Builders of packaging and assembly machines need a small finned AC servo motor for belt and indexing axes. It must turn quickly, reverse often and hold torque at standstill. It bolts to the machine by its front flange and runs from a servo amplifier and cables that the customer already has. Some machines are dusty, and none supplies cooling air. If the feedback unit fails, a workshop must be able to change it without unsoldering a lead.

The maker is a small motor-building shop. Tooling must pay back within two years of sales, and there is no automatic assembly line.

| Item | Target or limit |
|---|---|
| Output | 350 W; 0.8 N m continuous, 2.5 N m peak |
| Top speed | 5,000 rpm |
| Supply | three-phase servo amplifier, 120 V |
| Belt load | 100 N sideways at the middle of the shaft end |
| Surroundings | mounting plate at 40 °C, still air |
| Protection | IP50; the customer may add a standard shaft seal |
| Frame | 89 mm square flange; nothing wider |
| Length behind mounting face | 195 mm at most |
| Height above shaft axis, without plugs | 105 mm at most |
| Mass | 3 kg at most |
| Flange face | pilot 80 j6 x 3 mm; four 7 mm holes on a 100 mm circle, for M6 screws fitted from behind |
| Shaft end | 14 k6 x 30 mm, 5 mm keyway, M4 centre thread |
| Sockets | MIL-DTL-5015 size 18 with 4 pins (power) and size 20 with 17 pins (feedback), both facing the same way, square to the shaft |
| Feedback | 2,000 lines, index, commutation signals, coarse analogue position, over-temperature contact; 5 V |
| Volume | 1,500 a year |
| Works cost | 300 euros at most |

The designer's answer:

**What the ratings ask of the winding**

At 0.8 N m, 350 W means 4,200 rpm: 0.8 x 440 rad/s = 352 W. The 120 V supply gives about 170 V peak, and the back EMF must stay below that up to 5,000 rpm. This allows less than 34 V peak per 1,000 rpm between lines. A winding that took the full 34 V would need only 2.8 A for continuous torque. But its full torque would end near 4,200 rpm, and at 5,000 no voltage would be left to drive even an unloaded shaft. The winding therefore takes 27.4 V, which for a sine-fed motor goes with 0.227 N m per ampere of amplitude. Continuous torque then takes 3.5 A and peak torque 11 A.

At 5,000 rpm each phase has 170 / 1.73 = 98 V. Back EMF takes 79 V of this, and the warm winding's 2.9 ohm another 10 V. The inductance, estimated at 3 mH, adds 16 V a quarter period ahead: √(89² + 16²) = 90 V. By this estimate, full torque reaches top speed with 8 V in hand, but a supply 10% low would leave only 88 V.

**Six poles in a 66 mm core**

The M6 mounting screws need a way past the body, so its corners are recessed. The power socket's seat lies 37 mm above the axis, and a 66 mm core leaves a 4 mm wall under it.

Four poles would carry half as much flux again per pole. The 4.6 mm of iron behind the slots would grow to 6.9 mm and take 2.3 mm from slots that are 10 mm deep. Eight poles would raise the frequency at top speed from 250 to 333 Hz, and would need 24 narrow slots for the same simple winding. Six poles and 18 slots give one slot per pole and phase.

Each phase has three coils of 64 turns of 0.5 mm wire. With 192 turns, a 25 mm core, a 17 mm gap radius and an estimated gap field of 0.97 T (fundamental), each phase gives 2 x 192 x 0.97 x 0.025 x 0.017 x 0.955 = 0.151 V s. One and a half times that is the 0.227 N m/A wanted. The 0.955 is the price of skewing the magnets by one slot pitch against cogging.

The core is 50 stamped sheets of 0.5 mm electrical steel, welded in notches. Polyester film lines and closes the slots. It is good for 130 °C, and a thermal switch on the end turns opens there.

**Getting the heat out without a fan**

At 2.5 A rms and 2.2 ohm a phase the cold winding loses 3 x 2.5² x 2.2 = 41 W. At 105 °C copper's resistance is a third higher, which makes about 55 W. The core's iron loss at speed comes on top and isn't worked out yet. The core is shrunk into an aluminium housing with 0.09 mm of grip, so the heat crosses a tight joint to the fins and the flange.

A smooth housing would be simpler, but nine fins turn a 54 mm wide side into about 145 mm of surface. Straight fins suit extrusion. A cast body would need draft on every fin and a larger mould, which the payback limit speaks against. The rear housing is a plain extruded profile with its screw passages already in it. Only the flange and the rear shield, with bearing bosses and cored pockets, are gravity die cast in A356.

**Sockets in line**

Side by side, the socket flanges of 35 and 38 mm would fill 73 of the rear housing's 74 mm width and leave no room for fingers between the plugs. In line, 45 mm lies between them. Power sits over the rear end turns and feedback over the rear of the encoder, so each set of leads is short.

The solder cups reach 11.5 mm below each socket, and the power leads need slack for soldering. Each socket therefore stands on a 31 mm riser. Both risers are sawn from one extruded section, the rear one turned by 90 degrees, so one die serves both.

**Shaft, bearings and rotor**

A sealed 6202 in the flange is clamped by a keeper plate and locates the shaft. A sealed 6201 floats in the rear shield against a 45 N wave spring, so heat can lengthen the housing without overloading the balls. The bearings' middles are 75.5 mm apart and the belt pulls 26.5 mm ahead of the front one. That puts 100 x 102 / 75.5 = 135 N on the front bearing and 35 N on the rear. A 6202 is rated above 7 kN, so grease rather than load limits its life. Bending in the C45 shaft peaks near 8 MPa at the front bearing (100 x 26.5 N mm over 331 mm³).

Six neodymium arcs are glued to a steel sleeve between two toothed aluminium rings. These rings space the magnets and are drilled for balance; one ring design serves both ends. At 5,000 rpm each 6.7 g magnet pulls outward with 0.0067 x 0.0154 x 524² = 28 N. The 0.3 mm aramid band takes this at about 4 MPa and leaves a 0.5 mm air gap.

**An encoder that follows the shaft**

A disc and head without bearings of their own would be cheaper. But 0.02 mm of run-out at the disc's 16.5 mm edge is 0.07 degrees, and one of the 8,000 counting steps is 0.045. So the encoder body rides on its hub on two 6801 bearings, and a 0.3 mm spring-steel flexure keeps it from turning.

At 5,000 rpm the 2,000 lines give 167 kHz, against the read head's 200 kHz. Keys, pins and flats fix the commutation angle, and slots in the flexure trim it by 10 degrees each way.

**Leads and dust**

Three phase leads rise through a grommet and are soldered to the power socket. The earth lead has its own screw on bare metal in the housing. Fifteen wires run from the feedback socket to one latching plug on the encoder board, and this plug passes the grommet in the rear housing. The thermal switch has a small plug of its own on the same board.

O-rings seal the flange, the shield and the lid. A silicone band seals the rear housing, which stops on metal when the band is squeezed from 3.2 to 2.6 mm. Gaskets lie under risers and sockets. At the shaft only the bearing's own seal keeps dust out. A 28 mm recess in front of it takes a standard 14 x 28 x 7 lip seal, which runs on the shaft end's own diameter. For a 15 mm seal the bearing seat would have to reach 2.5 mm in front of the mounting face, and a slim hub wouldn't slide home. The step up to 15 mm therefore lies 3.8 mm behind the face.

**Building it and opening it again**

The varnished stator drops into the warm housing along a pin. The shield follows, then the rotor with its flange from the front; the 32 mm rear bearing passes the 35 mm core bore. Encoder, rear housing, risers and sockets come next, and the lid last.

To change the encoder, the workshop takes off the lid, pulls the loom plug and undoes four long screws. The rear housing then comes away with its socket still wired. The switch plug is drawn and the cover taken off; undoing the hub nut and two flexure screws then frees the encoder. The new one is trimmed against the back EMF, with a test lead in its header, before the housing goes back on.

**Check against the brief**

- Continuous torque and 350 W: 0.8 N m at 3.5 A by calculation. The winding is estimated at 105 °C on a 40 °C plate; to be tested, also at standstill, where one phase can take twice its average loss. Before release, that phase's heat and the iron loss must be worked out against the slot film's 130 °C.
- Peak torque: 11 x 0.227 = 2.5 N m; to be tested. How often the motor may reverse depends on the load, so the buyer must be asked for the cycle: its rms torque may not pass 0.8 N m.
- Top speed on 120 V: met by calculation without load, as back EMF takes 79 of the 98 V; to be tested. Full torque there isn't shown, as its 90 V rests on an estimated inductance. The amplifier's lowest output must be asked for; below 90 V peak per phase the winding needs fewer turns and more current. Unloaded, the motor could pass 6,000 rpm, where the read head's 200 kHz ends, so the amplifier's speed limit is set to 5,000. The price is current: whether the customer's amplifier can supply 3.5 A, and 11 A at peak, must be checked before release.
- Belt load: met, 135 N on a front bearing rated above 7 kN. Even tripled for the grooves, the shaft's 8 MPa stays far below the 200 MPa that C45 bears in reversed bending.
- IP50: to be tested. Without the optional seal the motor isn't for wet places.
- Frame: met, 89 mm.
- Length behind the face: met, 174.3 mm with lid screws.
- Height above the axis: met, 91.3 mm.
- Mass: met, 2.6 kg.
- Flange face and sockets: met. Four screw recesses cut into the pilot's rim and leave about 85% of it. An M6 cap head passes the unsqueezed silicone band by about 1 mm.
- Shaft end: met. It is 14 mm across over the whole 30 mm to the mounting face. Without the optional seal, a hub slim enough to enter the 28 mm recess slides home; a wider pulley stops at the pilot.
- Feedback: all signals are provided; accuracy to be tested, as is the read head's temperature against its limit of 100 °C.
- Encoder change without soldering: met. Changing the stator or power socket does need an iron.
- Volume: the processes suit 1,500 a year.
- Works cost and tooling payback: not costed; both sums are due before release. Extruded bodies, the shared riser section and the shared balance ring serve them.

One more weak spot: the flange screws' threads leave only 0.9 mm of housing beside the corner recesses, so a preset driver tightens them to 1.5 N m, about half of what M4 screws usually get.

design.py (build123d, millimetres) builds the pieces and their assembly, and ends with product, the parts list, where each made piece names the folder of its shop programs. Its other words: bodies: what moves as one, the first standing still; joins: how the copies of a body hold; joints: a tree, each at 0 in the pose drawn; springs: their two ends; cables: drawn only; order: each copy with the way it comes from, and how far; show: about six seconds of the product at work; stands: false if it is held, hung or bolted down; mounted: what a wall, door or bench holds; part_of: the larger machine; yearly: how many are made in a year; spec: the ratings, loads, sizes and flows of such a product; drives: what moves each axis; tools: tool points with their payload. Part 1 of 2:

FILE: design.py
"""Brushless AC servo motor, 89 mm frame: 350 W, six poles, 0.8 N m, 5,000 rpm, with a 2,000-line commutation encoder.

Pieces on the motor's axis share one frame: z is the station behind the mounting face, x points up toward the
connectors and y to the right. Angles count from the connectors, clockwise as seen from the shaft end.
"""
import math

from build123d import *


# ---- General
LEAD = 0.5  # lead-in chamfer
DRAFT = 1  # degrees, outside of castings and mouldings
CORE_DRAFT = 2  # degrees, in cast pockets
SPIGOT_PLAY = 0.04
BEARING_GRIP = 0.01  # k5 seats, for bearings with C3 clearance
BOND_PLAY = 0.02  # seats for retaining compound
DOWEL_GRIP, DOWEL_PLAY, DOWEL_L = 0.01, 0.05, 8  # ISO 2338 m6 pins: tight in a reamed hole of one piece, free in the other
PITCH = {2.5: 0.45, 3: 0.5, 4: 0.7}
CLEARANCE = {2.5: 2.9, 3: 3.4, 4: 4.5}
TAP_MOUTH = 0.2
DRILL_POINT = 140
CORD, CORD_GROOVE_W, CORD_GROOVE_DEPTH, CORD_GROOVE_FROM = 1.5, 2, 1.2, 1.6  # O-rings, squeezed by a fifth
GASKET_T, GASKET_FITTED = 0.5, 0.4
WASHER_T = 0.7
GROMMET_GRIP = 0.3

# ---- Front flange: IEC face with an 80 j6 pilot and four holes on PCD 100
FLANGE, FLANGE_T, FLANGE_R = 89, 10.9, 8
AXIS_Z = FLANGE / 2
PILOT_D, PILOT_H = 80, 3
MOUNT_PCD, MOUNT_HOLE = 100, 7
SEAL_D, SEAL_END, LEDGE_D = 28, 4.5, 26  # seat for an optional DIN 3760 lip seal 14 x 28 x 7, which stops on a ledge ahead of the circlip
LEDGE_T, SHOULDER_D = 1, 29  # the shoulder behind the ledge touches the outer ring only
FLANGE_SCREW_R, FLANGE_SCREW_ANGLE, FLANGE_CBORE, FLANGE_CBORE_DEPTH = 42, 35, 10.3, 6
FRONT_BEARING = (15, 35, 11)  # 6202: bore, outside, width
FRONT_BEARING_AT, NIP = 6, 0.15  # the outer ring stands proud of its boss, so that the keeper clamps it
FRONT_BEARING_END = FRONT_BEARING_AT + FRONT_BEARING[2]
BOSS_END = FRONT_BEARING_END - NIP
POCKET_R, POCKET_W, POCKET_SPAN, POCKET_FLOOR = 24.5, 7.5, 76, 4  # three cored pockets round the bearing boss
KEEPER_D, KEEPER_BORE, KEEPER_T, KEEPER_SCREW_R, KEEPER_THREAD = 54, 29, 1.52, 22.5, 8

# ---- Finned housing
HOUSING_END = 81
FLAT, RECESS, RECESS_ROOT = 37, 27, 33  # from the axis: flats, walls of the corner recesses, foot of these walls
FIN_TIP, FIN_PITCH, FIN_T, OUTER_FIN_T, THIN_FINS = 43.2, 6.1, 1.6, 3.4, 7
FIN_ROOT = 37.5
TIP_R, ROOT_R = 0.5, 1
TOP_FINS_END = 32
SEAT_FROM = TOP_FINS_END + FIN_TIP - FLAT  # foot of the 45 degree ramp
FRONT_BORE, STATOR_BORE = 65, 66
BODY_SCREW_R, SHIELD_SCREW_ANGLE, REAR_SCREW_ANGLE, BODY_CBORE, BODY_CBORE_DEPTH = 38.4, 55, 35, 7.5, 5
FLANGE_THREAD, SHIELD_THREAD, RISER_THREAD = 12.5, 9, 5.2  # depths; all blind, so that none passes a seal
LEAD_HOLE_D, LEAD_HOLE_AT = 10, 70
EARTH_X, EARTH_AT = 9.5, 62
STATOR_PIN_D, STATOR_PIN_AT, STATOR_PIN_REACH = 3, 52, 1.2  # under the riser; it clocks the core
STATOR_PIN_HOLE = STATOR_PIN_D - 0.02  # reamed under size: only its grip keeps the m6 pin in the hot housing

# ---- Stator: 18 slots, three phases in star
STACK_FROM, SHEETS, SHEET_T = 34, 50, 0.5
STACK = SHEETS * SHEET_T
STACK_END = STACK_FROM + STACK
CORE_D, CORE_BORE = STATOR_BORE + 0.09, 35  # a shrink fit that stays tight in the hot housing
WELD_NOTCHES, WELD_NOTCH_D, WELD_NOTCH_ANGLE = 3, 2, 60
CORE_NOTCH_W, CORE_NOTCH_DEPTH = STATOR_PIN_D + 2 * DOWEL_PLAY, 1.5
SLOTS, TOOTH, SLOT_MOUTH, SLOT_FROM, SLOT_CENTRE = 18, 3.2, 1.8, 18.5, 25.6
SLOT_LEAN = 180 / SLOTS
SLOT_R = SLOT_CENTRE * math.sin(math.radians(SLOT_LEAN)) - TOOTH / 2
LINER_T, LINER_FROM, LINER_OVERHANG = 0.25, 18.7, 2  # wedges, phase papers and the end insulator are as thick as the liners
WEDGE_CENTRE, WEDGE_TO = 19.8, 22.5  # a U whose crown bears on the tooth tips, and whose legs lap the liner by 3
WEDGE_R = WEDGE_CENTRE * math.sin(math.radians(SLOT_LEAN)) - TOOTH / 2 - LINER_T
TIER_FROM, TIER_T, END_TURN, END_TURN_FROM, BUNDLE_SPAN = 19.3, 3.5, 11.5, 5, 12
TIERS = {phase: TIER_FROM + (2 - k) * (TIER_T + LINER_T) for k, phase in enumerate("UVW")}  # inner radius of each phase's end turns
TIER_TO = TIERS["U"] + TIER_T
LACE_W, LACE_T, LACES = 1, 0.4, SLOTS // 2  # a loop wherever two phases cross
WINDING_END = STACK_END + END_TURN
JUMPER_T, JUMPER_SPAN, TAIL, TAIL_H = 1, 300, 2.2, 3.2
TAILS = {"U": 2.2, "V": 0, "W": -2.2}  # where each lead leaves, to the right of the middle
SPLICE_ANGLE, SWITCH_ANGLE, SWITCH_R, SWITCH_D, SWITCH_T = 288, 332, 24, 9, 3.5
SWITCH_SLEEVE_D, SWITCH_SLEEVE_BORE, SWITCH_SLEEVE_L = 3, 2.2, 24

# ---- Rotor: shaft end 14 k6 x 30 with a DIN 6885 keyway, whose key comes with the coupling, and a DIN 332 M4 centre
SHAFT_D, SHAFT_OUT, SHAFT_CHAMFER, SHAFT_STEP = 14, 30, 0.7, 3.8  # the step lies behind the mounting face and the seal's lip
KEY_W, KEY_DEPTH, KEY_CUTTER, KEY_END, KEY_ANGLE = 5, 3, 25.4, -12, 35
CENTRE_D, END_THREAD = 6.3, 10
CLIP_D, CLIP_T, CLIP_GROOVE = 14.3, 1, 1.1  # DIN 471
COLLAR_D, SLEEVE_BORE, SLEEVE_D, SLEEVE_GRIP = 20, 17, 28, 0.035
POLES, MAGNET_T, MAGNET_SPAN, GLUE, WRAP_T = 6, 2.65, 50, 0.05, 0.3  # leaves an air gap of 0.5
SKEW = 360 / SLOTS  # the magnets twist by one slot pitch, which cancels the cogging
SLEEVE_FROM, SLEEVE_END = STACK_FROM - GLUE, STACK_END + GLUE
RING_D, RING_T, RING_TOOTH_H, RING_TOOTH_SPAN = 33, 5, 1.5, 8.4  # two balance rings, whose teeth space the magnets
RINGS_FROM, RINGS_END = SLEEVE_FROM - RING_T, SLEEVE_END + RING_T
ROTOR_KEY_L, ROTOR_KEY_ROOM, ROTOR_KEY_PLAY = 32, 2.3, 0.02  # one DIN 6885 key runs through rings and sleeve
HUB_PIN_D, HUB_PIN_AT, HUB_PIN_TIP = 2.5, 101, 5.7  # it clocks the encoder's hub
HUB_PIN_HOLE = HUB_PIN_D - 0.01  # reamed under size: only its grip keeps the m6 pin in the turning shaft
CLOCK_TURN = 90  # from the shaft end's keyway to the rotor's key and the hub's pin
NECK_D, TAIL_D, STUB_D, STUB_PLAY, SHAFT_END = 16, 11.5, 8, 0.02, 140.5
STUB_THREAD_FROM, STUB_PITCH, THREAD_RELIEF_D, THREAD_RELIEF_W = 127, 1, 6.5, 2
RELIEF_W, RELIEF_DEPTH = 1.1, 0.25  # run-outs for the grinding wheel
REAR_BEARING = (12, 32, 10)  # 6201
REAR_BEARING_AT, REAR_BEARING_PLAY, SPRING_ROOM = 82, 0.02, 1.4  # it floats in the shield

# ---- Rear shield
SHIELD_END = 95
SHIELD_SPIGOT_FROM, SHIELD_RING_END, SHIELD_RING_R = 75.5, 100.6, 29
SHIELD_BOSS_R, WEB_FROM, WEB_END, SHIELD_HOLE = 20.5, 91, 96, 22
SPRING_SEAT = REAR_BEARING_AT + REAR_BEARING[2] + SPRING_ROOM
PAD_R, PAD_D, PAD_THREAD = 28.5, 9, 6  # two pads for the flexure
SWITCH_HOLE_D = 6  # passes the thermal switch's plug

# ---- Band, rear housing and lid
BAND_HALF, BAND_CORNER, BAND_T, BAND_FITTED = 38.2, 24, 3.2, 2.6  # squeezed until the housing meets the shield's ring
BAND_PLAY = 0.4  # round the shield's ring
REAR_FROM, REAR_END, REAR_BORE = SHIELD_END + BAND_FITTED, 170, 62
EAR_ROOM_D, EAR_ROOM_END = 64, 104  # round the ears of the flexure
LOOM_HOLE_D = 25  # passes the encoder's plug
LID_T, LID_THREAD = 1.9, 8  # it seats on bare metal, on four screws, over an O-ring
LID_GROOVE_D = 63.6  # inner wall of the groove: the ring is stretched onto it, and stays there

# ---- Risers: one extruded section, its two ears milled down to feet
POWER_AT, FEEDBACK_AT = 62, 143.5
RISER_W, RISER_L, RISER_H, RISER_R, RISER_BORE = 38, 35.5, 31, 2.5, 30
FOOT_H, FOOT_STEP = 6.5, 0.5
EAR_REACH, EAR_W, EAR_BLEND, EAR_SLOT, EAR_SCREW_X = 26.5, 9.5, 5, 3.3, 23
EAR_SCREW_Y = (RISER_L - EAR_W) / 2
EAR_SCREWS = [(EAR_SCREW_X, EAR_SCREW_Y), (-EAR_SCREW_X, -EAR_SCREW_Y)]
TURNED_EAR_SCREWS = [(y, -x) for x, y in EAR_SCREWS]
RECEPTACLE_THREAD = 7.5
SEAT_Z = AXIS_Z + FLAT
RISER_Z = SEAT_Z + GASKET_FITTED

# ---- Receptacles: MIL-DTL-5015 box mounts, shell sizes 18 (1 1/8-18 UNEF) and 20 (1 1/4-18 UNEF)
POWER = {"flange": 35, "holes": 27, "thread": 28.6, "bore": 24, "barrel": 25.4, "pin": 2.4}
FEEDBACK = {"flange": 38, "holes": 29.4, "thread": 31.8, "bore": 27, "barrel": 28.6, "pin": 1.6}
SHELL_FLANGE_T, SHELL_FLANGE_R, SHELL_H, SHELL_LIP, SHELL_TURNS, SHELL_PITCH, SHELL_THREAD_DEPTH = 3.2, 4, 19, 2.6, 10, 25.4 / 18, 0.9
SHELL_GASKET_T, SHELL_GASKET_FITTED = 0.8, 0.7
SHELL_TOP = SHELL_FLANGE_T + SHELL_H
BARREL_L, INSERT_FACE, PIN_TIP, CUP_END = 7, 6.5, 15.5, -11.5  # from the flange's underside
RETAINER = 0.5  # collars that hold the insert in its shell, and the pins in the insert
RECEPTACLE_Z = RISER_Z + RISER_H + SHELL_GASKET_FITTED

# ---- Encoder
FLEXURE_T, FLEXURE_BORE, FLEXURE_WAIST, FLEXURE_SLOT, FLEXURE_SCREW_R = 0.3, 15, 9, 20, 18
LINK_AT, LINK_W, LINK_FROM, LINK_TO, LINK_GAP = 19, 1, 3, 15.5, 1.1
FLEXURE_EAR_HALF, FLEXURE_EAR_FROM, FLEXURE_EAR_R = 7.8, 25, 31.3
ENCODER_BEARING = (12, 21, 5)  # 6801
ENCODER_D, ENCODER_ROOM_D, ENCODER_LIP_D, ENCODER_PAD_H, ENCODER_PAD_W = 48, 35, 19, 1, 2 * LINK_FROM
ENCODER_FROM = SHIELD_RING_END + FLEXURE_T
ENCODER_BEARINGS_AT, ENCODER_FLOOR, BOARD_AT = 103, 116.5, 125
SPACER_L, ENCODER_SPRING_ROOM = 4, 1  # between the inner rings a spacer; between the outer rings a shorter one and a wave spring
INNER_SPACER, OUTER_SPACER = (14.4, ENCODER_BEARING[0] + BOND_PLAY, SPACER_L), (20.9, 17.5, SPACER_L - ENCODER_SPRING_ROOM)  # outside, bore, length
SPACERS_AT = ENCODER_BEARINGS_AT + ENCODER_BEARING[2]
HUB_FROM, HUB_END, HUB_SHOULDER_D, HUB_FLANGE_D, HUB_FLANGE_T = 98, 128, 14.5, 21, 1.5
HUB_SHOULDER = SPACERS_AT + SPACER_L + ENCODER_BEARING[2]
HUB_SLOT_W, HUB_SLOT_TO = HUB_PIN_D + DOWEL_PLAY, HUB_PIN_AT + 0.5
DISC_D, DISC_BORE, DISC_FLAT, DISC_T, DISC_AT = 33, 14, 6.4, 1, 120.5
HEAD_ANGLE, HEAD_W, HEAD_FROM, HEAD_TO, HEAD_H, HEAD_GAP, NOTCH_W = 240, 11, 11.5, 23, 7.5, 0.5, 13
PEG_D, PEG_H, PEG_RADII = 1.5, 1.4, (13, 21)  # they locate the read head on the board
BOARD_T, BOARD_HOLE, BOARD_SHIFT, BOARD_SCREW_R, BOARD_SCREW_HOLE = 1.6, 14, 5, 21, 2.7
BOARD_SCREW_ANGLE, COVER_SCREW_ANGLE, BOARD_PIN_ANGLES, BOARD_PIN_D, BOARD_PIN_DEPTH = 90, 60, (40, 210), 2, 6
BOARD_TOP = BOARD_AT + BOARD_T
BOARD_THREAD, FLEXURE_THREAD = 7, 7
HEADER_R, HEADER_ENDS, HEADER_W, HEADER_H, HEADER_WALL, HEADER_PITCH, PLUG_H = 14.5, 4.5, 4.2, 4.2, 0.6, 1.25, 7.3  # JST GH
SWITCH_HEADER_ANGLE = 275
LATCH_AT, LATCH_W, LATCH_BARB, LATCH_TAB = 3, 3, 0.4, 1.1
COVER_WALL, COVER_PLAY, COVER_FROM, COVER_ROOF, COVER_BOSS_D, WINDOW_PLAY = 1.5, 0.15, 115, BOARD_TOP + 3, 6, 0.6
COVER_TOP = COVER_ROOF + COVER_WALL
DOME_R, DOME_ROOF = 9, SHAFT_END + 1.5  # the dome shuts in the nut and the shaft's end
DOME_TOP = DOME_ROOF + COVER_WALL


def polar(radius, angle):
    return radius * math.cos(math.radians(angle)), radius * math.sin(math.radians(angle))


def circle_of(radius, count, start=0):
    return [polar(radius, start + 360 * k / count) for k in range(count)]


def square_of(side):
    return circle_of(side / math.sqrt(2), 4, 45)


POWER["pins"] = dict(zip("ABCD", square_of(8)))
FEEDBACK["pins"] = dict(zip("ABCDEFGHJKLMNPRST", circle_of(9, 12, 75) + circle_of(4.4, 4, 45) + [(0, 0)]))
SWITCH_PINS, BRIDGED_PINS = "RS", {"K": "J", "M": "L"}
# The header's ways lie in the order of the pins that they feed, from left to right.
HEADER_WAYS = sorted((p for p in FEEDBACK["pins"] if p not in BRIDGED_PINS), key=lambda p: round(FEEDBACK["pins"][p][0], 1))
HEADERS = {0: len(HEADER_WAYS), SWITCH_HEADER_ANGLE: len(SWITCH_PINS)}  # angle: ways


# ---- Outlines: corners (x, y, radius), counter-clockwise
def repeated(corners, count):
    turns = [polar(1, 360 * k / count) for k in range(count)]
    return [(x * c - y * s, x * s + y * c, r) for c, s in turns for x, y, r in corners]


def finned_side():
    edges = [-RECESS + OUTER_FIN_T]
    edges += [(k - (THIN_FINS - 1) / 2) * FIN_PITCH + side * FIN_T / 2 for k in range(THIN_FINS) for side in (-1, 1)]
    edges += [RECESS - OUTER_FIN_T]
    corners = [(RECESS_ROOT, -RECESS, ROOT_R), (FIN_TIP, -RECESS, TIP_R)]
    for a, b in zip(edges[::2], edges[1::2]):
        corners += [(FIN_TIP, a, TIP_R), (FIN_ROOT, a, ROOT_R), (FIN_ROOT, b, ROOT_R), (FIN_TIP, b, TIP_R)]
    return corners + [(FIN_TIP, RECESS, TIP_R), (RECESS_ROOT, RECESS, ROOT_R)]


FINNED_OUTLINE = repeated(finned_side(), 4)
PLAIN_OUTLINE = repeated([(RECESS_ROOT, -RECESS, ROOT_R), (FLAT, -RECESS, 0.8), (FLAT, RECESS, 0.8), (RECESS_ROOT, RECESS, ROOT_R)], 4)
BAND_OUTLINE = repeated([(BAND_HALF, -BAND_CORNER, 2), (BAND_HALF, BAND_CORNER, 2)], 4)
FOOT_X = RISER_W / 2 + FOOT_STEP
RISER_OUTLINE = repeated([
    (FOOT_X, -RISER_L / 2, RISER_R), (FOOT_X, RISER_L / 2 - EAR_W, EAR_BLEND), (EAR_REACH, RISER_L / 2 - EAR_W, 1),
    (EAR_REACH, EAR_SCREW_Y - EAR_SLOT / 2, TIP_R), (EAR_SCREW_X - EAR_SLOT / 2, EAR_SCREW_Y - EAR_SLOT / 2, 1.6),
    (EAR_SCREW_X - EAR_SLOT / 2, EAR_SCREW_Y + EAR_SLOT / 2, 1.6), (EAR_REACH, EAR_SCREW_Y + EAR_SLOT / 2, TIP_R),
    (EAR_REACH, RISER_L / 2, 1)], 2)


def rounded(corners):
    """For each corner: where its arc begins, its middle, where it ends, and its radius, negative for a turn to the right."""
    arcs = []
    for before, (x, y, r), after in zip(corners[-1:] + corners[:-1], corners, corners[1:] + corners[:1]):
        tip = Vector(x, y)
        back, on = (Vector(*before[:2]) - tip).normalized(), (Vector(*after[:2]) - tip).normalized()
        half = math.radians(back.get_angle(on)) / 2
        middle = tip + (back + on).normalized() * (r / math.sin(half) - r)
        arcs.append((tip + back * r / math.tan(half), middle, tip + on * r / math.tan(half), math.copysign(r, on.cross(back).Z)))
    return arcs


def outline(corners, z=0, holes=()):
    """A sketch of these corners at station z, with round holes (diameter, places)."""
    arcs = rounded(corners)
    with BuildSketch(Plane.XY.offset(z)) as sketch:
        with BuildLine():
            for (start, middle, end, r), following in zip(arcs, arcs[1:] + arcs[:1]):
                if r:
                    ThreePointArc(start, middle, end)
                Line(end, following[0])
        make_face()
        for d, places in holes:
            with Locations(*places):
                Circle(d / 2, mode=Mode.SUBTRACT)
    return sketch.sketch


def half_section(points):
    """A sketch of (radius, z) points, to revolve about z."""
    with BuildSketch(Plane.XZ) as sketch:
        with BuildLine():
            Polyline(*points, close=True)
        make_face()
    return sketch.sketch


def to_axis(points):
    return [(0, points[0][1]), *points, (0, points[-1][1])]


def annulus(outside, bore, z=0):
    with BuildSketch(Plane.XY.offset(z)) as sketch:
        Circle(outside / 2)
        Circle(bore / 2, mode=Mode.SUBTRACT)
    return sketch.sketch


def tap_drill(d):
    return round(d - PITCH[d], 2)


def drill_tip(d):
    return d / 2 / math.tan(math.radians(DRILL_POINT / 2))


def drill_depth(d, thread):
    return thread + 2 * PITCH[d]


def tapped_hole(d, thread, through=False):
    """A hole from z = 0 downward, with its chamfered mouth and, if blind, the tap drill's end."""
    points = [(d / 2 + TAP_MOUTH, 0), (d / 2, -TAP_MOUTH), (d / 2, -thread)]
    core, deep = tap_drill(d), drill_depth(d, thread)
    end = [(0, -thread)] if through else [(core / 2, -thread), (core / 2, -deep), (0, -deep - drill_tip(core))]
    with BuildPart() as hole:
        revolve(half_section([(0, 0), *points, *end]), Axis.Z)
    return hole.part


def dowel_hole(d, depth):
    """A reamed hole from z = 0 downward, with its chamfered mouth and the drill's end."""
    r, deep = d / 2, depth + 1
    with BuildPart() as hole:
        revolve(half_section([(0, 0), (r + TAP_MOUTH, 0), (r, -TAP_MOUTH), (r, -deep), (0, -deep - drill_tip(d))]), Axis.Z)
    return hole.part


def from_front(z, places):
    return [Location((x, y, z), (180, 0, 0)) for x, y in places]


def from_rear(z, places):
    return [Location((x, y, z)) for x, y in places]


def from_top(station, places):
    """Places on the top flat of a housing, to the right of and behind that station."""
    return [Plane((FLAT, x, station + y), (0, 1, 0), (1, 0, 0)).location for x, y in places]


def spigot(d, root, tip, chamfer=LEAD):
    """A spigot for a bore of d, from its tip to its root."""
    r, way = (d - SPIGOT_PLAY) / 2, math.copysign(1, tip - root)
    return [(r - chamfer, tip), (r, tip - way * chamfer), (r, root)]


def cord_groove(d, start):
    r = d / 2 - CORD_GROOVE_DEPTH
    return [(r, start), (d / 2, start), (d / 2, start + CORD_GROOVE_W), (r, start + CORD_GROOVE_W)]


# ---- Hole patterns
MOUNT_HOLES = circle_of(MOUNT_PCD / 2, 4, 45)
FLANGE_SCREWS = circle_of(FLANGE_SCREW_R, 4, FLANGE_SCREW_ANGLE)
KEEPER_SCREWS = circle_of(KEEPER_SCREW_R, 3)
SHIELD_SCREWS = LID_SCREWS = circle_of(BODY_SCREW_R, 4, SHIELD_SCREW_ANGLE)
REAR_SCREWS = circle_of(BODY_SCREW_R, 4, REAR_SCREW_ANGLE)
PAD_SCREWS = circle_of(PAD_R, 2, 90)
FLEXURE_SCREWS = circle_of(FLEXURE_SCREW_R, 2)
BOARD_SCREWS, COVER_SCREWS = circle_of(BOARD_SCREW_R, 2, BOARD_SCREW_ANGLE), circle_of(BOARD_SCREW_R, 3, COVER_SCREW_ANGLE)
BOARD_PINS, PEGS = [polar(BOARD_SCREW_R, angle) for angle in BOARD_PIN_ANGLES], [polar(r, HEAD_ANGLE) for r in PEG_RADII]
SWITCH_PLACE = polar(SWITCH_R, SWITCH_ANGLE)


# ---- Front flange
PILOT = [(PILOT_D / 2 - LEAD, -PILOT_H), (PILOT_D / 2, LEAD - PILOT_H), (PILOT_D / 2, 0)]
FLANGE_SPIGOT = spigot(FRONT_BORE, FLANGE_T, BOSS_END)
FLANGE_GROOVE_AT = FLANGE_T + CORD_GROOVE_FROM
FLANGE_BORE = [(FRONT_BEARING[1] / 2 + LEAD, BOSS_END), (FRONT_BEARING[1] / 2, BOSS_END - LEAD), (FRONT_BEARING[1] / 2, FRONT_BEARING_AT),
               (SHOULDER_D / 2, FRONT_BEARING_AT), (SHOULDER_D / 2, SEAL_END + LEDGE_T), (LEDGE_D / 2, SEAL_END + LEDGE_T), (LEDGE_D / 2, SEAL_END)]
SEAL_SEAT = [(SEAL_D / 2 + 0.3, -PILOT_H), (SEAL_D / 2, LEAD - PILOT_H), (SEAL_D / 2, SEAL_END)]


def flange_plate():
    with BuildSketch() as sketch:
        RectangleRounded(FLANGE, FLANGE, FLANGE_R)
    return sketch.sketch


def flange_pockets():
    """The three cored pockets, from their floor backward past the boss."""
    with BuildPart() as pocket:
        with BuildSketch(Plane.XY.offset(POCKET_FLOOR)):
            with BuildLine(mode=Mode.PRIVATE) as middle:
                CenterArc((0, 0), POCKET_R, 60 - POCKET_SPAN / 2, POCKET_SPAN)
            SlotArc(middle.edges()[0], POCKET_W)
        extrude(amount=BOSS_END, taper=-CORE_DRAFT)
        fillet(pocket.faces().sort_by(Axis.Z)[0].edges(), 2)
    return [Rot(0, 0, 120 * k) * pocket.part for k in range(3)]


def make_front_flange():
    with BuildPart() as flange:
        extrude(flange_plate(), FLANGE_T, taper=DRAFT)
        revolve(half_section(to_axis(PILOT)), Axis.Z)
        revolve(half_section(to_axis(FLANGE_SPIGOT)), Axis.Z)
        add(flange_pockets(), mode=Mode.SUBTRACT)
        revolve(half_section(cord_groove(FRONT_BORE, FLANGE_GROOVE_AT)), Axis.Z, mode=Mode.SUBTRACT)
        revolve(half_section(to_axis(FLANGE_BORE + SEAL_SEAT[::-1])), Axis.Z, mode=Mode.SUBTRACT)
        with Locations(*from_front(0, MOUNT_HOLES)):
            Hole(MOUNT_HOLE / 2)
        with Locations(*from_front(-PILOT_H, FLANGE_SCREWS)):
            CounterBoreHole(CLEARANCE[4] / 2, FLANGE_CBORE / 2, PILOT_H + FLANGE_CBORE_DEPTH)
        with Locations(*from_rear(BOSS_END, KEEPER_SCREWS)):
            add(tapped_hole(3, KEEPER_THREAD), mode=Mode.SUBTRACT)
    return flange.part


def make_bearing_keeper():
    with BuildPart() as keeper:
        extrude(annulus(KEEPER_D, KEEPER_BORE), KEEPER_T)
        with Locations(*KEEPER_SCREWS):
            Hole(CLEARANCE[3] / 2)
    return keeper.part


# ---- Finned housing
HOUSING_BORE = [(STATOR_BORE / 2 + LEAD, HOUSING_END), (STATOR_BORE / 2, HOUSING_END - 2 * LEAD), (STATOR_BORE / 2, STACK_FROM),
                (FRONT_BORE / 2, STACK_FROM), (FRONT_BORE / 2, FLANGE_T + 2 * LEAD), (FRONT_BORE / 2 + LEAD, FLANGE_T)]
EARTH_PLACE, LEAD_PLACE, STATOR_PIN_PLACE = (EARTH_X, EARTH_AT - POWER_AT), (0, LEAD_HOLE_AT - POWER_AT), (0, STATOR_PIN_AT - POWER_AT)
TOP_WALL = 9  # the most that a through hole in the top flat runs before it breaks into the bore


def make_finned_housing():
    with BuildPart() as housing:
        extrude(outline(FINNED_OUTLINE, FLANGE_T), HOUSING_END - FLANGE_T)
        revolve(half_section(to_axis(HOUSING_BORE)), Axis.Z, mode=Mode.SUBTRACT)
        with BuildSketch(Plane.XZ):  # riser seat
            Polygon((FLAT, SEAT_FROM), (FIN_TIP, TOP_FINS_END), (FIN_TIP, HOUSING_END), (FLAT, HOUSING_END), align=None)
        extrude(amount=RECESS_ROOT, both=True, mode=Mode.SUBTRACT)
        with Locations(*from_front(FLANGE_T, FLANGE_SCREWS)):
            add(tapped_hole(4, FLANGE_THREAD), mode=Mode.SUBTRACT)
        with Locations(*from_rear(HOUSING_END, SHIELD_SCREWS)):
            add(tapped_hole(4, SHIELD_THREAD), mode=Mode.SUBTRACT)
        with Locations(*from_top(POWER_AT, EAR_SCREWS)):
            add(tapped_hole(3, RISER_THREAD), mode=Mode.SUBTRACT)
        with Locations(*from_top(POWER_AT, [EARTH_PLACE])):
            add(tapped_hole(3, TOP_WALL, through=True), mode=Mode.SUBTRACT)
        with Locations(*from_top(POWER_AT, [LEAD_PLACE])):
            CounterSinkHole(LEAD_HOLE_D / 2, LEAD_HOLE_D / 2 + LEAD, TOP_WALL, 90)
        with Locations(*from_top(POWER_AT, [STATOR_PIN_PLACE])):
            add(dowel_hole(STATOR_PIN_HOLE, TOP_WALL), mode=Mode.SUBTRACT)
    return housing.part


# ---- Rear shield
SHIELD_SPIGOT = spigot(STATOR_BORE, HOUSING_END, SHIELD_SPIGOT_FROM)
SHIELD_RING = spigot(STATOR_BORE, SHIELD_END, SHIELD_RING_END, 0.3)
SHIELD_GROOVE_AT = HOUSING_END - CORD_GROOVE_FROM - CORD_GROOVE_W
FLOATING_R = (REAR_BEARING[1] + REAR_BEARING_PLAY) / 2
SHIELD_BORE = [(FLOATING_R + LEAD, HOUSING_END), (FLOATING_R, HOUSING_END + LEAD), (FLOATING_R, SPRING_SEAT),
               (SHIELD_HOLE / 2, SPRING_SEAT), (SHIELD_HOLE / 2, WEB_END)]


def shield_rooms():
    """The cored rooms: round the bearing boss in front, and under the flexure behind."""
    deep = WEB_FROM - SHIELD_SPIGOT_FROM + 3
    lean = deep * math.tan(math.radians(CORE_DRAFT))
    front = [(SHIELD_BOSS_R - lean, WEB_FROM - deep, 0), (SHIELD_RING_R + lean, WEB_FROM - deep, 0), (SHIELD_RING_R, WEB_FROM, 0.8), (SHIELD_BOSS_R, WEB_FROM, 0.8)]
    with BuildPart() as rooms:
        revolve(Plane.XZ * outline(front), Axis.Z)
        with BuildSketch(Plane.XY.offset(WEB_END)) as floor:
            Circle(SHIELD_RING_R)
            with Locations(*PAD_SCREWS):
                Circle(PAD_D / 2, mode=Mode.SUBTRACT)
            fillet([v for v in floor.vertices() if 1 < abs(v.X) < PAD_D], 2)
        extrude(amount=SHIELD_RING_END - WEB_END + 3, taper=-CORE_DRAFT)
        fillet(rooms.edges().filter_by_position(Axis.Z, WEB_END - 0.1, WEB_END + 0.1), 1.5)
    return rooms.part


def make_rear_shield():
    with BuildPart() as shield:
        extrude(outline(PLAIN_OUTLINE, HOUSING_END), SHIELD_END - HOUSING_END, taper=DRAFT)
        revolve(half_section([*SHIELD_SPIGOT, (SHIELD_RING_R, HOUSING_END), (SHIELD_RING_R, SHIELD_SPIGOT_FROM)]), Axis.Z)
        revolve(half_section(to_axis(SHIELD_RING)), Axis.Z)
        add(shield_rooms(), mode=Mode.SUBTRACT)
        revolve(half_section(cord_groove(STATOR_BORE, SHIELD_GROOVE_AT)), Axis.Z, mode=Mode.SUBTRACT)
        revolve(half_section(to_axis(SHIELD_BORE)), Axis.Z, mode=Mode.SUBTRACT)
        with Locations(*from_rear(SHIELD_END, SHIELD_SCREWS)):
            CounterBoreHole(CLEARANCE[4] / 2, BODY_CBORE / 2, BODY_CBORE_DEPTH)
        with Locations(*from_rear(SHIELD_END, REAR_SCREWS)):
            add(tapped_hole(4, SHIELD_END - HOUSING_END, through=True), mode=Mode.SUBTRACT)
        with Locations(*from_rear(SHIELD_RING_END, PAD_SCREWS)):
            add(tapped_hole(2.5, PAD_THREAD), mode=Mode.SUBTRACT)
        with Locations(*from_rear(WEB_END, [SWITCH_PLACE])):
            Hole(SWITCH_HOLE_D / 2)
    return shield.part


# ---- Band, rear housing and lid
BAND_HOLES = [(4.2, REAR_SCREWS), (STATOR_BORE + BAND_PLAY, [(0, 0)])]
LID_HOLES = [(CLEARANCE[3], LID_SCREWS)]
REAR_REGISTER = [(STATOR_BORE / 2 + LEAD, REAR_FROM), (STATOR_BORE / 2, REAR_FROM + LEAD), (STATOR_BORE / 2, SHIELD_RING_END),
                 (EAR_ROOM_D / 2, SHIELD_RING_END), (EAR_ROOM_D / 2, EAR_ROOM_END), (REAR_BORE / 2, EAR_ROOM_END)]
REAR_VOIDS = [(REAR_BORE, [(0, 0)]), (CLEARANCE[4], REAR_SCREWS)]


def make_band():
    with BuildPart() as band:
        extrude(outline(BAND_OUTLINE, holes=BAND_HOLES), BAND_T)
    return band.part


def make_rear_housing():
    with BuildPart() as housing:
        extrude(outline(PLAIN_OUTLINE, REAR_FROM, REAR_VOIDS), REAR_END - REAR_FROM)
        revolve(half_section(to_axis(REAR_REGISTER)), Axis.Z, mode=Mode.SUBTRACT)
        extrude(annulus(LID_GROOVE_D + 2 * CORD_GROOVE_W, LID_GROOVE_D, REAR_END), -CORD_GROOVE_DEPTH, mode=Mode.SUBTRACT)
        with Locations(*from_rear(REAR_END, REAR_SCREWS)):
            Hole(BODY_CBORE / 2, BODY_CBORE_DEPTH)
        with Locations(*from_rear(REAR_END, LID_SCREWS)):
            add(tapped_hole(3, LID_THREAD), mode=Mode.SUBTRACT)
        with Locations(*from_top(FEEDBACK_AT, TURNED_EAR_SCREWS)):
            add(tapped_hole(3, RISER_THREAD), mode=Mode.SUBTRACT)
        with Locations(*from_top(FEEDBACK_AT, [(0, 0)])):
            CounterSinkHole(LOOM_HOLE_D / 2, LOOM_HOLE_D / 2 + LEAD, TOP_WALL, 90)
    return housing.part


def make_lid():
    with BuildPart() as lid:
        extrude(outline(PLAIN_OUTLINE, holes=LID_HOLES), LID_T)
    return lid.part


# ---- Risers and receptacles
RISER_VOID = [(RISER_BORE, [(0, 0)])]
RISER_GASKET_HOLES = [(RISER_BORE - 1, [(0, 0)])]


def riser(receptacle):
    with BuildPart() as block:
        extrude(outline(RISER_OUTLINE, holes=RISER_VOID), RISER_H)
        with BuildSketch(Plane.XY.offset(FOOT_H)):
            with GridLocations(RISER_W + EAR_REACH, 0, 2, 1):
                Rectangle(EAR_REACH, RISER_L + 2)
        extrude(amount=RISER_H, mode=Mode.SUBTRACT)
        with Locations(*from_rear(RISER_H, square_of(receptacle["holes"]))):
            add(tapped_hole(3, RECEPTACLE_THREAD), mode=Mode.SUBTRACT)
    return block.part


def make_power_riser():
    return riser(POWER)


def make_feedback_riser():
    return riser(FEEDBACK)


def make_riser_gasket():
    with BuildPart() as gasket:
        extrude(outline(RISER_OUTLINE, holes=RISER_GASKET_HOLES), GASKET_T)
    return gasket.part


def receptacle_flange(size):
    with BuildSketch() as sketch:
        RectangleRounded(size["flange"], size["flange"], SHELL_FLANGE_R)
        Circle(size["barrel"] / 2, mode=Mode.SUBTRACT)
        with Locations(*square_of(size["holes"])):
            Circle(1.6, mode=Mode.SUBTRACT)
    return sketch.sketch


def make_receptacle_gasket(size):
    with BuildPart() as gasket:
        extrude(receptacle_flange(size), SHELL_GASKET_T)
    return gasket.part


def make_receptacle_shell(size):
    crest, bore = size["thread"] / 2, size["bore"] / 2
    root, flank = crest - SHELL_THREAD_DEPTH, SHELL_THREAD_DEPTH * math.tan(math.radians(30))
    points = [(bore, -BARREL_L), (size["barrel"] / 2, -BARREL_L), (size["barrel"] / 2, SHELL_FLANGE_T), (root, SHELL_FLANGE_T)]
    for k in range(SHELL_TURNS, 0, -1):
        z = SHELL_TOP - SHELL_LIP - (k - 0.5) * SHELL_PITCH
        points += [(root, z - flank - 0.1), (crest, z - 0.1), (crest, z + 0.1), (root, z + flank + 0.1)]
    points += [(root, SHELL_TOP - 0.2), (root - 0.2, SHELL_TOP), (bore + 0.2, SHELL_TOP), (bore, SHELL_TOP - 0.2)]
    with BuildPart() as shell:
        extrude(receptacle_flange(size), SHELL_FLANGE_T)
        revolve(half_section(points), Axis.Z)
        with BuildSketch(Plane.XY.offset(INSERT_FACE)):  # polarising key
            with Locations((0, -bore)):
                Rectangle(2.4, 2)
        extrude(amount=SHELL_TOP - INSERT_FACE - 3)
        extrude(annulus(size["bore"] + 2 * RETAINER, size["bore"] - 1), 2 * RETAINER + 1, mode=Mode.SUBTRACT)
    return shell.part


def make_receptacle_insert(size):
    with BuildPart() as insert:
        with BuildSketch(Plane.XY.offset(-BARREL_L)):
            Circle(size["bore"] / 2)
            with Locations(*size["pins"].values()):
                Circle(size["pin"] / 2, mode=Mode.SUBTRACT)
        extrude(amount=BARREL_L + INSERT_FACE)
        extrude(annulus(size["bore"] + 2 * RETAINER, size["bore"] - 1), 2 * RETAINER + 1)
    return insert.part


def make_receptacle_pin(size):
    r = size["pin"] / 2
    collar = r + RETAINER
    with BuildPart() as pin:
        revolve(half_section(to_axis([(collar, CUP_END), (collar, -BARREL_L), (r, -BARREL_L), (r, INSERT_FACE), (collar, INSERT_FACE),
                                      (collar, INSERT_FACE + RETAINER), (r, INSERT_FACE + RETAINER), (r, PIN_TIP - r), (r / 2, PIN_TIP)])), Axis.Z)
    return pin.part


# ---- Stator
def slot_side(x, inset=0):
    """Half the width of a slot at x along its middle, less an inset."""
    lean = math.radians(SLOT_LEAN)
    return x * math.tan(lean) - (TOOTH / 2 + inset) / math.cos(lean)


def slot_shape(start, inset=0, z=0):
    """A slot along +x, between parallel-sided teeth, from start to its round bottom."""
    x, y = polar(SLOT_R - inset, 90 + SLOT_LEAN)
    near, far = (start, slot_side(start, inset)), (SLOT_CENTRE + x, y)
    with BuildSketch(Plane.XY.offset(z)) as sketch:
        with BuildLine():
            Polyline(far, near, (near[0], -near[1]), (far[0], -far[1]))
            ThreePointArc((far[0], -far[1]), (SLOT_CENTRE + SLOT_R - inset, 0), far)
        make_face()
    return sketch.sketch


def make_lamination():
    with BuildPart() as sheet:
        with BuildSketch():
            add(annulus(CORE_D, CORE_BORE))
            with PolarLocations(0, SLOTS, SLOT_LEAN):
                add(slot_shape(SLOT_FROM), mode=Mode.SUBTRACT)
            with PolarLocations(CORE_BORE / 2, SLOTS, SLOT_LEAN):
                Rectangle(2 * SLOT_FROM - CORE_BORE + 1, SLOT_MOUTH, mode=Mode.SUBTRACT)
            with PolarLocations(CORE_D / 2, WELD_NOTCHES, WELD_NOTCH_ANGLE):  # they sink the seams below the seat
                Circle(WELD_NOTCH_D / 2, mode=Mode.SUBTRACT)
            with Locations((CORE_D / 2, 0)):  # it clocks the sheets to each other, and the core to the housing's pin
                RectangleRounded(2 * CORE_NOTCH_DEPTH, CORE_NOTCH_W, SHEET_T / 2, mode=Mode.SUBTRACT)
        extrude(amount=SHEET_T)
    return sheet.part


LINER_L = STACK + 2 * LINER_OVERHANG


def make_slot_liner():
    with BuildPart() as liner:
        with BuildSketch():
            add(slot_shape(LINER_FROM))
            add(slot_shape(SLOT_FROM, LINER_T), mode=Mode.SUBTRACT)
        extrude(amount=LINER_L)
    return liner.part


def wedge_shape(inset=0):
    """The wedge's outside, less an inset: a round crown toward the bore, and legs that lie along the liner."""
    x, y = polar(WEDGE_R - inset, 90 + SLOT_LEAN)
    near, far = (WEDGE_CENTRE + x, y), (WEDGE_TO, slot_side(WEDGE_TO, LINER_T + inset))
    with BuildSketch() as sketch:
        with BuildLine():
            Polyline((near[0], -near[1]), (far[0], -far[1]), far, near)
            ThreePointArc(near, (WEDGE_CENTRE - WEDGE_R + inset, 0), (near[0], -near[1]))
        make_face()
    return sketch.sketch


def make_slot_wedge():
    with BuildPart() as wedge:
        with BuildSketch():
            add(wedge_shape())
            add(wedge_shape(LINER_T), mode=Mode.SUBTRACT)
        extrude(amount=LINER_L)
    return wedge.part


def coil_side(inner):
    """A slot's bundle of wire, which bends at both ends into the tier of its phase."""
    half, x = STACK / 2, inner + TIER_T
    wide = inner * math.tan(math.radians(BUNDLE_SPAN / 2 - 1))
    with BuildSketch(Plane.XY.offset(half + END_TURN_FROM - 0.2)) as landing:
        with BuildLine():
            Polyline((x - 0.7, wide), (inner + 0.2, wide), (inner + 0.2, -wide), (x - 0.7, -wide))
            ThreePointArc((x - 0.7, -wide), (x - 0.2, 0), (x - 0.7, wide))
        make_face()
    with BuildPart() as side:
        with BuildSketch():
            add(slot_shape(WEDGE_TO, LINER_T))
            add(wedge_shape(LINER_T))
        extrude(amount=half + LINER_OVERHANG)
        loft([slot_shape(WEDGE_CENTRE, 2 * LINER_T + 0.05, half + LINER_OVERHANG), landing.sketch], ruled=True)
        extrude(landing.sketch, 1.2)
        mirror(about=Plane.XY)
    return side.part


def make_winding(phase):
    """Three full-pitch coils in series, with their jumper and the tail for the lead; z = 0 is the middle of the stack."""
    inner, half, pole = TIERS[phase], STACK / 2, 360 / POLES
    middle = inner + TIER_T / 2
    with BuildPart() as coil:
        with BuildSketch(Plane.XZ.rotated((0, 0, -(pole + BUNDLE_SPAN) / 2))):
            with Locations((middle, 0)):
                with GridLocations(0, STACK + END_TURN + END_TURN_FROM, 1, 2):
                    RectangleRounded(TIER_T, END_TURN - END_TURN_FROM, 1)
        revolve(axis=Axis.Z, revolution_arc=pole + BUNDLE_SPAN)
        with PolarLocations(0, 2, -pole / 2, 2 * pole):
            add(coil_side(inner))
    with BuildPart() as winding:
        with PolarLocations(0, POLES // 2, "UVW".index(phase) * 720 / SLOTS):
            add(coil.part)
        with BuildSketch(Plane.XZ.rotated((0, 0, -8))):
            with Locations((middle, half + END_TURN)):
                Rectangle(1.2, 2 * JUMPER_T)
        revolve(axis=Axis.Z, revolution_arc=JUMPER_SPAN)
        with BuildSketch(Plane.XY.offset(half + END_TURN + JUMPER_T / 2)):
            with Locations((middle, TAILS[phase])):
                Rectangle(TAIL, TAIL)
        extrude(amount=TAIL_H - JUMPER_T / 2)
    return winding.part


def make_phase_paper(phase):
    """A turn of tape inside the end turns of that phase."""
    return make_ring(2 * TIERS[phase], 2 * (TIERS[phase] - LINER_T), END_TURN - END_TURN_FROM)


INSULATOR = (2 * TIER_TO, 2 * TIER_FROM, LINER_T)  # outside, bore, thickness


def make_end_insulator():
    """It covers the front end turns, which face the keeper's screws."""
    return make_ring(*INSULATOR)


def make_lacing(loops, cover):
    """Loops round the end turns and what covers them, and the cord that runs from loop to loop; z = 0 is the stack's face."""
    width, height, pitch = TIER_TO - TIER_FROM, END_TURN + cover - END_TURN_FROM, 360 / LACES
    with BuildPart() as loop:
        with BuildSketch(Plane.XZ):
            with Locations((TIER_FROM + width / 2, END_TURN_FROM + height / 2)):
                RectangleRounded(width + 2 * LACE_T, height + 2 * LACE_T, LACE_T)
                Rectangle(width, height, mode=Mode.SUBTRACT)
        extrude(amount=LACE_W / 2, both=True)
    with BuildPart() as lacing:
        with BuildSketch(Plane.XZ.rotated((0, 0, pitch / 2))):
            with Locations((TIER_TO, (END_TURN_FROM + END_TURN) / 2)):
                Rectangle(LACE_T / 2, LACE_W, align=(Align.MIN, Align.CENTER))
        revolve(axis=Axis.Z, revolution_arc=pitch * (loops - 1))
        with PolarLocations(0, loops, pitch / 2, pitch * loops):
            add(loop.part)
    return lacing.part


# ---- Rotor
FRONT_SEAT_D, REAR_SEAT_D = FRONT_BEARING[0] + BEARING_GRIP, REAR_BEARING[0] + BEARING_GRIP
SLEEVE_SEAT_D, STUB_SEAT_D = SLEEVE_BORE + SLEEVE_GRIP, STUB_D - STUB_PLAY
REAR_BEARING_END = REAR_BEARING_AT + REAR_BEARING[2]
SHAFT_FRONT = [(SHAFT_D / 2 - SHAFT_CHAMFER, -SHAFT_OUT), (SHAFT_D / 2, SHAFT_CHAMFER - SHAFT_OUT), (SHAFT_D / 2, SHAFT_STEP),
               (FRONT_SEAT_D / 2 - 0.3, SHAFT_STEP), (FRONT_SEAT_D / 2, SHAFT_STEP + LEAD), (FRONT_SEAT_D / 2, FRONT_BEARING_END),
               (COLLAR_D / 2 - 0.3, FRONT_BEARING_END), (COLLAR_D / 2, FRONT_BEARING_END + 0.3), (COLLAR_D / 2, RINGS_FROM)]
SHAFT_REAR = [(STUB_D / 2 - 0.7, SHAFT_END), (STUB_D / 2, SHAFT_END - 0.7), (STUB_D / 2, STUB_THREAD_FROM),
              (STUB_SEAT_D / 2, STUB_THREAD_FROM - THREAD_RELIEF_W), (STUB_SEAT_D / 2, HUB_FROM),
              (TAIL_D / 2, HUB_FROM), (TAIL_D / 2, REAR_BEARING_END + 1), (REAR_SEAT_D / 2, REAR_BEARING_END), (REAR_SEAT_D / 2, REAR_BEARING_AT),
              (NECK_D / 2 - 0.3, REAR_BEARING_AT), (NECK_D / 2, REAR_BEARING_AT - 0.3), (NECK_D / 2, RINGS_END + 1.5),
              (SLEEVE_SEAT_D / 2, RINGS_END), (SLEEVE_SEAT_D / 2, RINGS_FROM), (COLLAR_D / 2, RINGS_FROM)]
# Grooves: root diameter, front station, width
FRONT_GROOVES = [(SHAFT_D - 2 * RELIEF_DEPTH, SHAFT_STEP - RELIEF_W, RELIEF_W), (CLIP_D, FRONT_BEARING_AT - CLIP_GROOVE, CLIP_GROOVE),
                 (FRONT_BEARING[0] - 2 * RELIEF_DEPTH, FRONT_BEARING_END - RELIEF_W, RELIEF_W)]
REAR_GROOVES = [(THREAD_RELIEF_D, STUB_THREAD_FROM - THREAD_RELIEF_W, THREAD_RELIEF_W), (STUB_D - 2 * RELIEF_DEPTH, HUB_FROM, RELIEF_W),
                (REAR_BEARING[0] - 2 * RELIEF_DEPTH, REAR_BEARING_AT, RELIEF_W), (SLEEVE_BORE - 2 * RELIEF_DEPTH, RINGS_FROM, RELIEF_W)]
REAR_CENTRE_D = 3  # 60 degree centre for turning and grinding
STACK_MIDDLE, ROTOR_KEY_FLOOR, ROTOR_KEY_TOP = STACK_FROM + STACK / 2, SLEEVE_BORE / 2 - KEY_DEPTH, SLEEVE_BORE / 2 + ROTOR_KEY_ROOM

def make_shaft():
    with BuildPart() as shaft:
        revolve(half_section(to_axis(SHAFT_FRONT + SHAFT_REAR[-2::-1])), Axis.Z)
        for d, z, width in FRONT_GROOVES + REAR_GROOVES:
            extrude(annulus(2 * COLLAR_D, d, z), width, mode=Mode.SUBTRACT)
        with Locations(*from_front(-SHAFT_OUT, [(0, 0)])):
            add(tapped_hole(4, END_THREAD + 1), mode=Mode.SUBTRACT)
            CounterSinkHole(1, CENTRE_D / 2, END_THREAD, 60)
        cone = REAR_CENTRE_D / 2 / math.tan(math.radians(30))
        revolve(half_section([(0, SHAFT_END), (REAR_CENTRE_D / 2, SHAFT_END), (0, SHAFT_END - cone)]), Axis.Z, mode=Mode.SUBTRACT)
        with BuildSketch(Plane.XZ):  # keyway, with the cutter's run-out
            centre = SHAFT_D / 2 - KEY_DEPTH + KEY_CUTTER / 2
            SlotCenterPoint((centre, -SHAFT_OUT), (centre, KEY_END), KEY_CUTTER)
        extrude(amount=KEY_W / 2, both=True, mode=Mode.SUBTRACT)
        side = Plane((0, 0, 0), (0, 0, 1), (*polar(1, CLOCK_TURN), 0))
        with BuildSketch(side.offset(ROTOR_KEY_FLOOR)):  # pocket for the rotor's key
            with Locations((STACK_MIDDLE, 0)):
                SlotOverall(ROTOR_KEY_L, KEY_W)
        extrude(amount=KEY_W, mode=Mode.SUBTRACT)
        with BuildSketch(side):  # cross hole for the hub's pin
            with Locations((HUB_PIN_AT, 0)):
                Circle(HUB_PIN_HOLE / 2)
        extrude(amount=STUB_D, both=True, mode=Mode.SUBTRACT)
    return shaft.part


SLEEVE_L = SLEEVE_END - SLEEVE_FROM
SLEEVE_OUTSIDE = [(SLEEVE_D / 2 - LEAD, SLEEVE_L), (SLEEVE_D / 2, SLEEVE_L - LEAD), (SLEEVE_D / 2, LEAD), (SLEEVE_D / 2 - LEAD, 0)]
SLEEVE_INSIDE = [(SLEEVE_BORE / 2 + LEAD, SLEEVE_L), (SLEEVE_BORE / 2, SLEEVE_L - LEAD), (SLEEVE_BORE / 2, LEAD), (SLEEVE_BORE / 2 + LEAD, 0)]
MAGNET_D = SLEEVE_D + 2 * (GLUE + MAGNET_T)
RING_OUTSIDE = [(RING_D / 2, RING_TOOTH_H), (RING_D / 2, LEAD - RING_T), (RING_D / 2 - LEAD, -RING_T)]
RING_INSIDE = [(SLEEVE_D / 2 + 2 * GLUE, RING_TOOTH_H), (SLEEVE_D / 2 + 2 * GLUE, 0), (SLEEVE_BORE / 2 + LEAD, 0), (SLEEVE_BORE / 2, -LEAD),
               (SLEEVE_BORE / 2, LEAD - RING_T), (SLEEVE_BORE / 2 + LEAD, -RING_T)]
RING_GAP_ANGLE = SKEW * (RING_TOOTH_H / STACK - 1) / 2  # the middle of a magnet, half way up the teeth
RING_GAP = [polar(r, side * (360 / POLES - RING_TOOTH_SPAN) / 2) for r, side in ((RING_D / 2 + 5, 1), (SLEEVE_D / 2 - 5, 1), (SLEEVE_D / 2 - 5, -1), (RING_D / 2 + 5, -1))]


def rotor_keyway():
    with BuildSketch() as sketch:
        Rectangle(ROTOR_KEY_TOP, KEY_W + ROTOR_KEY_PLAY, align=(Align.MIN, Align.CENTER))
    return sketch.sketch


def make_rotor_sleeve():
    with BuildPart() as sleeve:
        revolve(half_section(SLEEVE_OUTSIDE + SLEEVE_INSIDE[::-1]), Axis.Z)
        extrude(rotor_keyway(), SLEEVE_L, mode=Mode.SUBTRACT)
    return sleeve.part


def make_balance_ring():
    """z = 0 lies on the sleeve. The same ring, turned over about its keyway, fits the other end of the skewed magnets."""
    with BuildPart() as ring:
        revolve(half_section(RING_OUTSIDE + RING_INSIDE[::-1]), Axis.Z)
        with BuildSketch():  # what is left of the rim are the teeth
            with PolarLocations(0, POLES, RING_GAP_ANGLE):
                Polygon(*RING_GAP, align=None)
        extrude(amount=RING_TOOTH_H, mode=Mode.SUBTRACT)
        extrude(rotor_keyway(), -RING_T, mode=Mode.SUBTRACT)
    return ring.part


def make_rotor_key():
    with BuildPart() as key:
        with BuildSketch():
            SlotOverall(ROTOR_KEY_L, KEY_W)
        extrude(amount=KEY_W)
        chamfer(key.edges().filter_by(Plane.XY), 0.3)
    return key.part


def make_magnet():
    with BuildPart() as magnet:
        for share in (-0.5, 0, 0.5):
            with BuildSketch(Plane.XY.offset((share + 0.5) * STACK)):
                Polygon(*[polar(r, share * SKEW + side * MAGNET_SPAN / 2) for r, side in ((SLEEVE_BORE / 2, -1), (SLEEVE_D, -1), (SLEEVE_D, 1), (SLEEVE_BORE / 2, 1))], align=None)
        loft()
        extrude(annulus(MAGNET_D, SLEEVE_D + 2 * GLUE), STACK, mode=Mode.INTERSECT)
    return magnet.part


def make_ring(outside, bore, height):
    with BuildPart() as ring:
        extrude(annulus(outside, bore), height)
    return ring.part


def race_d(bearing):
    return bearing[0] + 0.32 * (bearing[1] - bearing[0])


def make_inner_ring(bearing):
    return make_ring(race_d(bearing), bearing[0], bearing[2])


def make_outer_ring(bearing):
    """With the balls and seals."""
    with BuildPart() as ring:
        extrude(annulus(bearing[1], race_d(bearing) + 0.5), bearing[2])
        chamfer(ring.edges().filter_by(GeomType.CIRCLE).group_by(SortBy.RADIUS)[-1], 0.3)
    return ring.part


def make_circlip():
    with BuildPart() as clip:
        with BuildSketch():
            with Locations((-0.4, 0)):
                Circle(CLIP_D / 2 + 1.8)
            with Locations(*[polar(CLIP_D / 2 + 1.7, a) for a in (-18, 18)]):
                Circle(1.8)
                Circle(0.85, mode=Mode.SUBTRACT)
            Circle(CLIP_D / 2, mode=Mode.SUBTRACT)
            Rectangle(CLIP_D, 2.2, align=(Align.MIN, Align.CENTER), mode=Mode.SUBTRACT)
        extrude(amount=CLIP_T)
    return clip.part


def make_wave_spring(bore, width, strip, room):
    """Three waves of flat strip with a gap; its crests are drawn into the two faces that they press."""
    middle, press = (bore - 0.5 - width) / 2, strip / 2
    with BuildPart() as spring:
        for angle in range(10, 360, 10):
            with BuildSketch(Plane.XZ.rotated((0, 0, angle))):
                with Locations((middle, room / 2 + ((room - strip) / 2 + press) * math.sin(math.radians(3 * angle)))):
                    Rectangle(width, strip)
        loft(ruled=True)
    return spring.part


# ---- Encoder
ENCODER_FACE, ENCODER_SEAT_R = ENCODER_FROM + ENCODER_PAD_H, (ENCODER_BEARING[1] + BOND_PLAY) / 2
ENCODER_OUTSIDE = [(ENCODER_D / 2 - LEAD, BOARD_AT), (ENCODER_D / 2, BOARD_AT - LEAD), (ENCODER_D / 2, ENCODER_FROM)]
ENCODER_INSIDE = [(ENCODER_ROOM_D / 2 + 0.3, BOARD_AT), (ENCODER_ROOM_D / 2, BOARD_AT - 0.3), (ENCODER_ROOM_D / 2, ENCODER_FLOOR),
                  (ENCODER_SEAT_R + LEAD, ENCODER_FLOOR), (ENCODER_SEAT_R, ENCODER_FLOOR - LEAD),
                  (ENCODER_SEAT_R, ENCODER_BEARINGS_AT), (ENCODER_LIP_D / 2, ENCODER_BEARINGS_AT), (ENCODER_LIP_D / 2, ENCODER_FROM)]
HUB_SEAT_R, DISC_SEAT_R = (ENCODER_BEARING[0] - BOND_PLAY) / 2, DISC_BORE / 2 - GLUE
HUB_FRONT = [(HUB_SEAT_R - 0.3, HUB_FROM), (HUB_SEAT_R, HUB_FROM + LEAD), (HUB_SEAT_R, HUB_SHOULDER), (HUB_SHOULDER_D / 2, HUB_SHOULDER),
             (HUB_SHOULDER_D / 2, DISC_AT - HUB_FLANGE_T), (HUB_FLANGE_D / 2, DISC_AT - HUB_FLANGE_T), (HUB_FLANGE_D / 2, DISC_AT)]
HUB_REAR = [(HUB_SEAT_R - 0.3, HUB_END), (HUB_SEAT_R, HUB_END - 0.3), (HUB_SEAT_R, DISC_AT + DISC_T + LEAD), (DISC_SEAT_R - 0.3, DISC_AT + DISC_T + LEAD),
            (DISC_SEAT_R, DISC_AT + DISC_T), (DISC_SEAT_R, DISC_AT), (HUB_FLANGE_D / 2, DISC_AT)]
HUB_BORE = [(STUB_D / 2 + 0.3, HUB_FROM), (STUB_D / 2, HUB_FROM + 0.3), (STUB_D / 2, HUB_END)]
PAD_FROM = FLEXURE_SCREW_R - ENCODER_PAD_W / 2


def make_encoder_body():
    with BuildPart() as body:
        revolve(half_section(ENCODER_OUTSIDE + ENCODER_INSIDE[::-1]), Axis.Z)
        with BuildSketch(Plane.XY.offset(ENCODER_FROM)):  # the flexure touches two pads only
            Rectangle(2 * PAD_FROM, ENCODER_D + 2)
            with GridLocations(0, ENCODER_PAD_W + ENCODER_D, 1, 2):
                Rectangle(ENCODER_D + 2, ENCODER_D)
        extrude(amount=ENCODER_PAD_H, mode=Mode.SUBTRACT)
        with BuildSketch(Plane.XY.offset(ENCODER_FLOOR)):  # notch for the read head
            with PolarLocations(ENCODER_D / 2, 1, HEAD_ANGLE):
                Rectangle(ENCODER_D - ENCODER_BEARING[1], NOTCH_W)
        extrude(amount=BOARD_AT - ENCODER_FLOOR, mode=Mode.SUBTRACT)
        with Locations(*from_front(ENCODER_FROM, FLEXURE_SCREWS)):
            add(tapped_hole(2.5, FLEXURE_THREAD), mode=Mode.SUBTRACT)
        with Locations(*from_rear(BOARD_AT, BOARD_SCREWS + COVER_SCREWS)):
            add(tapped_hole(2.5, BOARD_THREAD), mode=Mode.SUBTRACT)
        with Locations(*from_rear(BOARD_AT, BOARD_PINS)):
            add(dowel_hole(BOARD_PIN_D, BOARD_PIN_DEPTH), mode=Mode.SUBTRACT)
    return body.part


def make_encoder_hub():
    with BuildPart() as hub:
        revolve(half_section(HUB_FRONT + HUB_REAR[-2::-1] + HUB_BORE[::-1]), Axis.Z)
        with BuildSketch(Plane.YZ):  # slot for the shaft's pin
            SlotCenterPoint((0, HUB_FROM), (0, HUB_SLOT_TO), HUB_SLOT_W)
        extrude(amount=HUB_FLANGE_D / 2, mode=Mode.SUBTRACT)
        with BuildSketch(Plane.XY.offset(DISC_AT)):  # flat for the disc, in line with the slot
            with Locations((DISC_FLAT - GLUE, 0)):
                Rectangle(DISC_BORE, DISC_BORE, align=(Align.MIN, Align.CENTER))
        extrude(amount=HUB_END - DISC_AT, mode=Mode.SUBTRACT)
    return hub.part
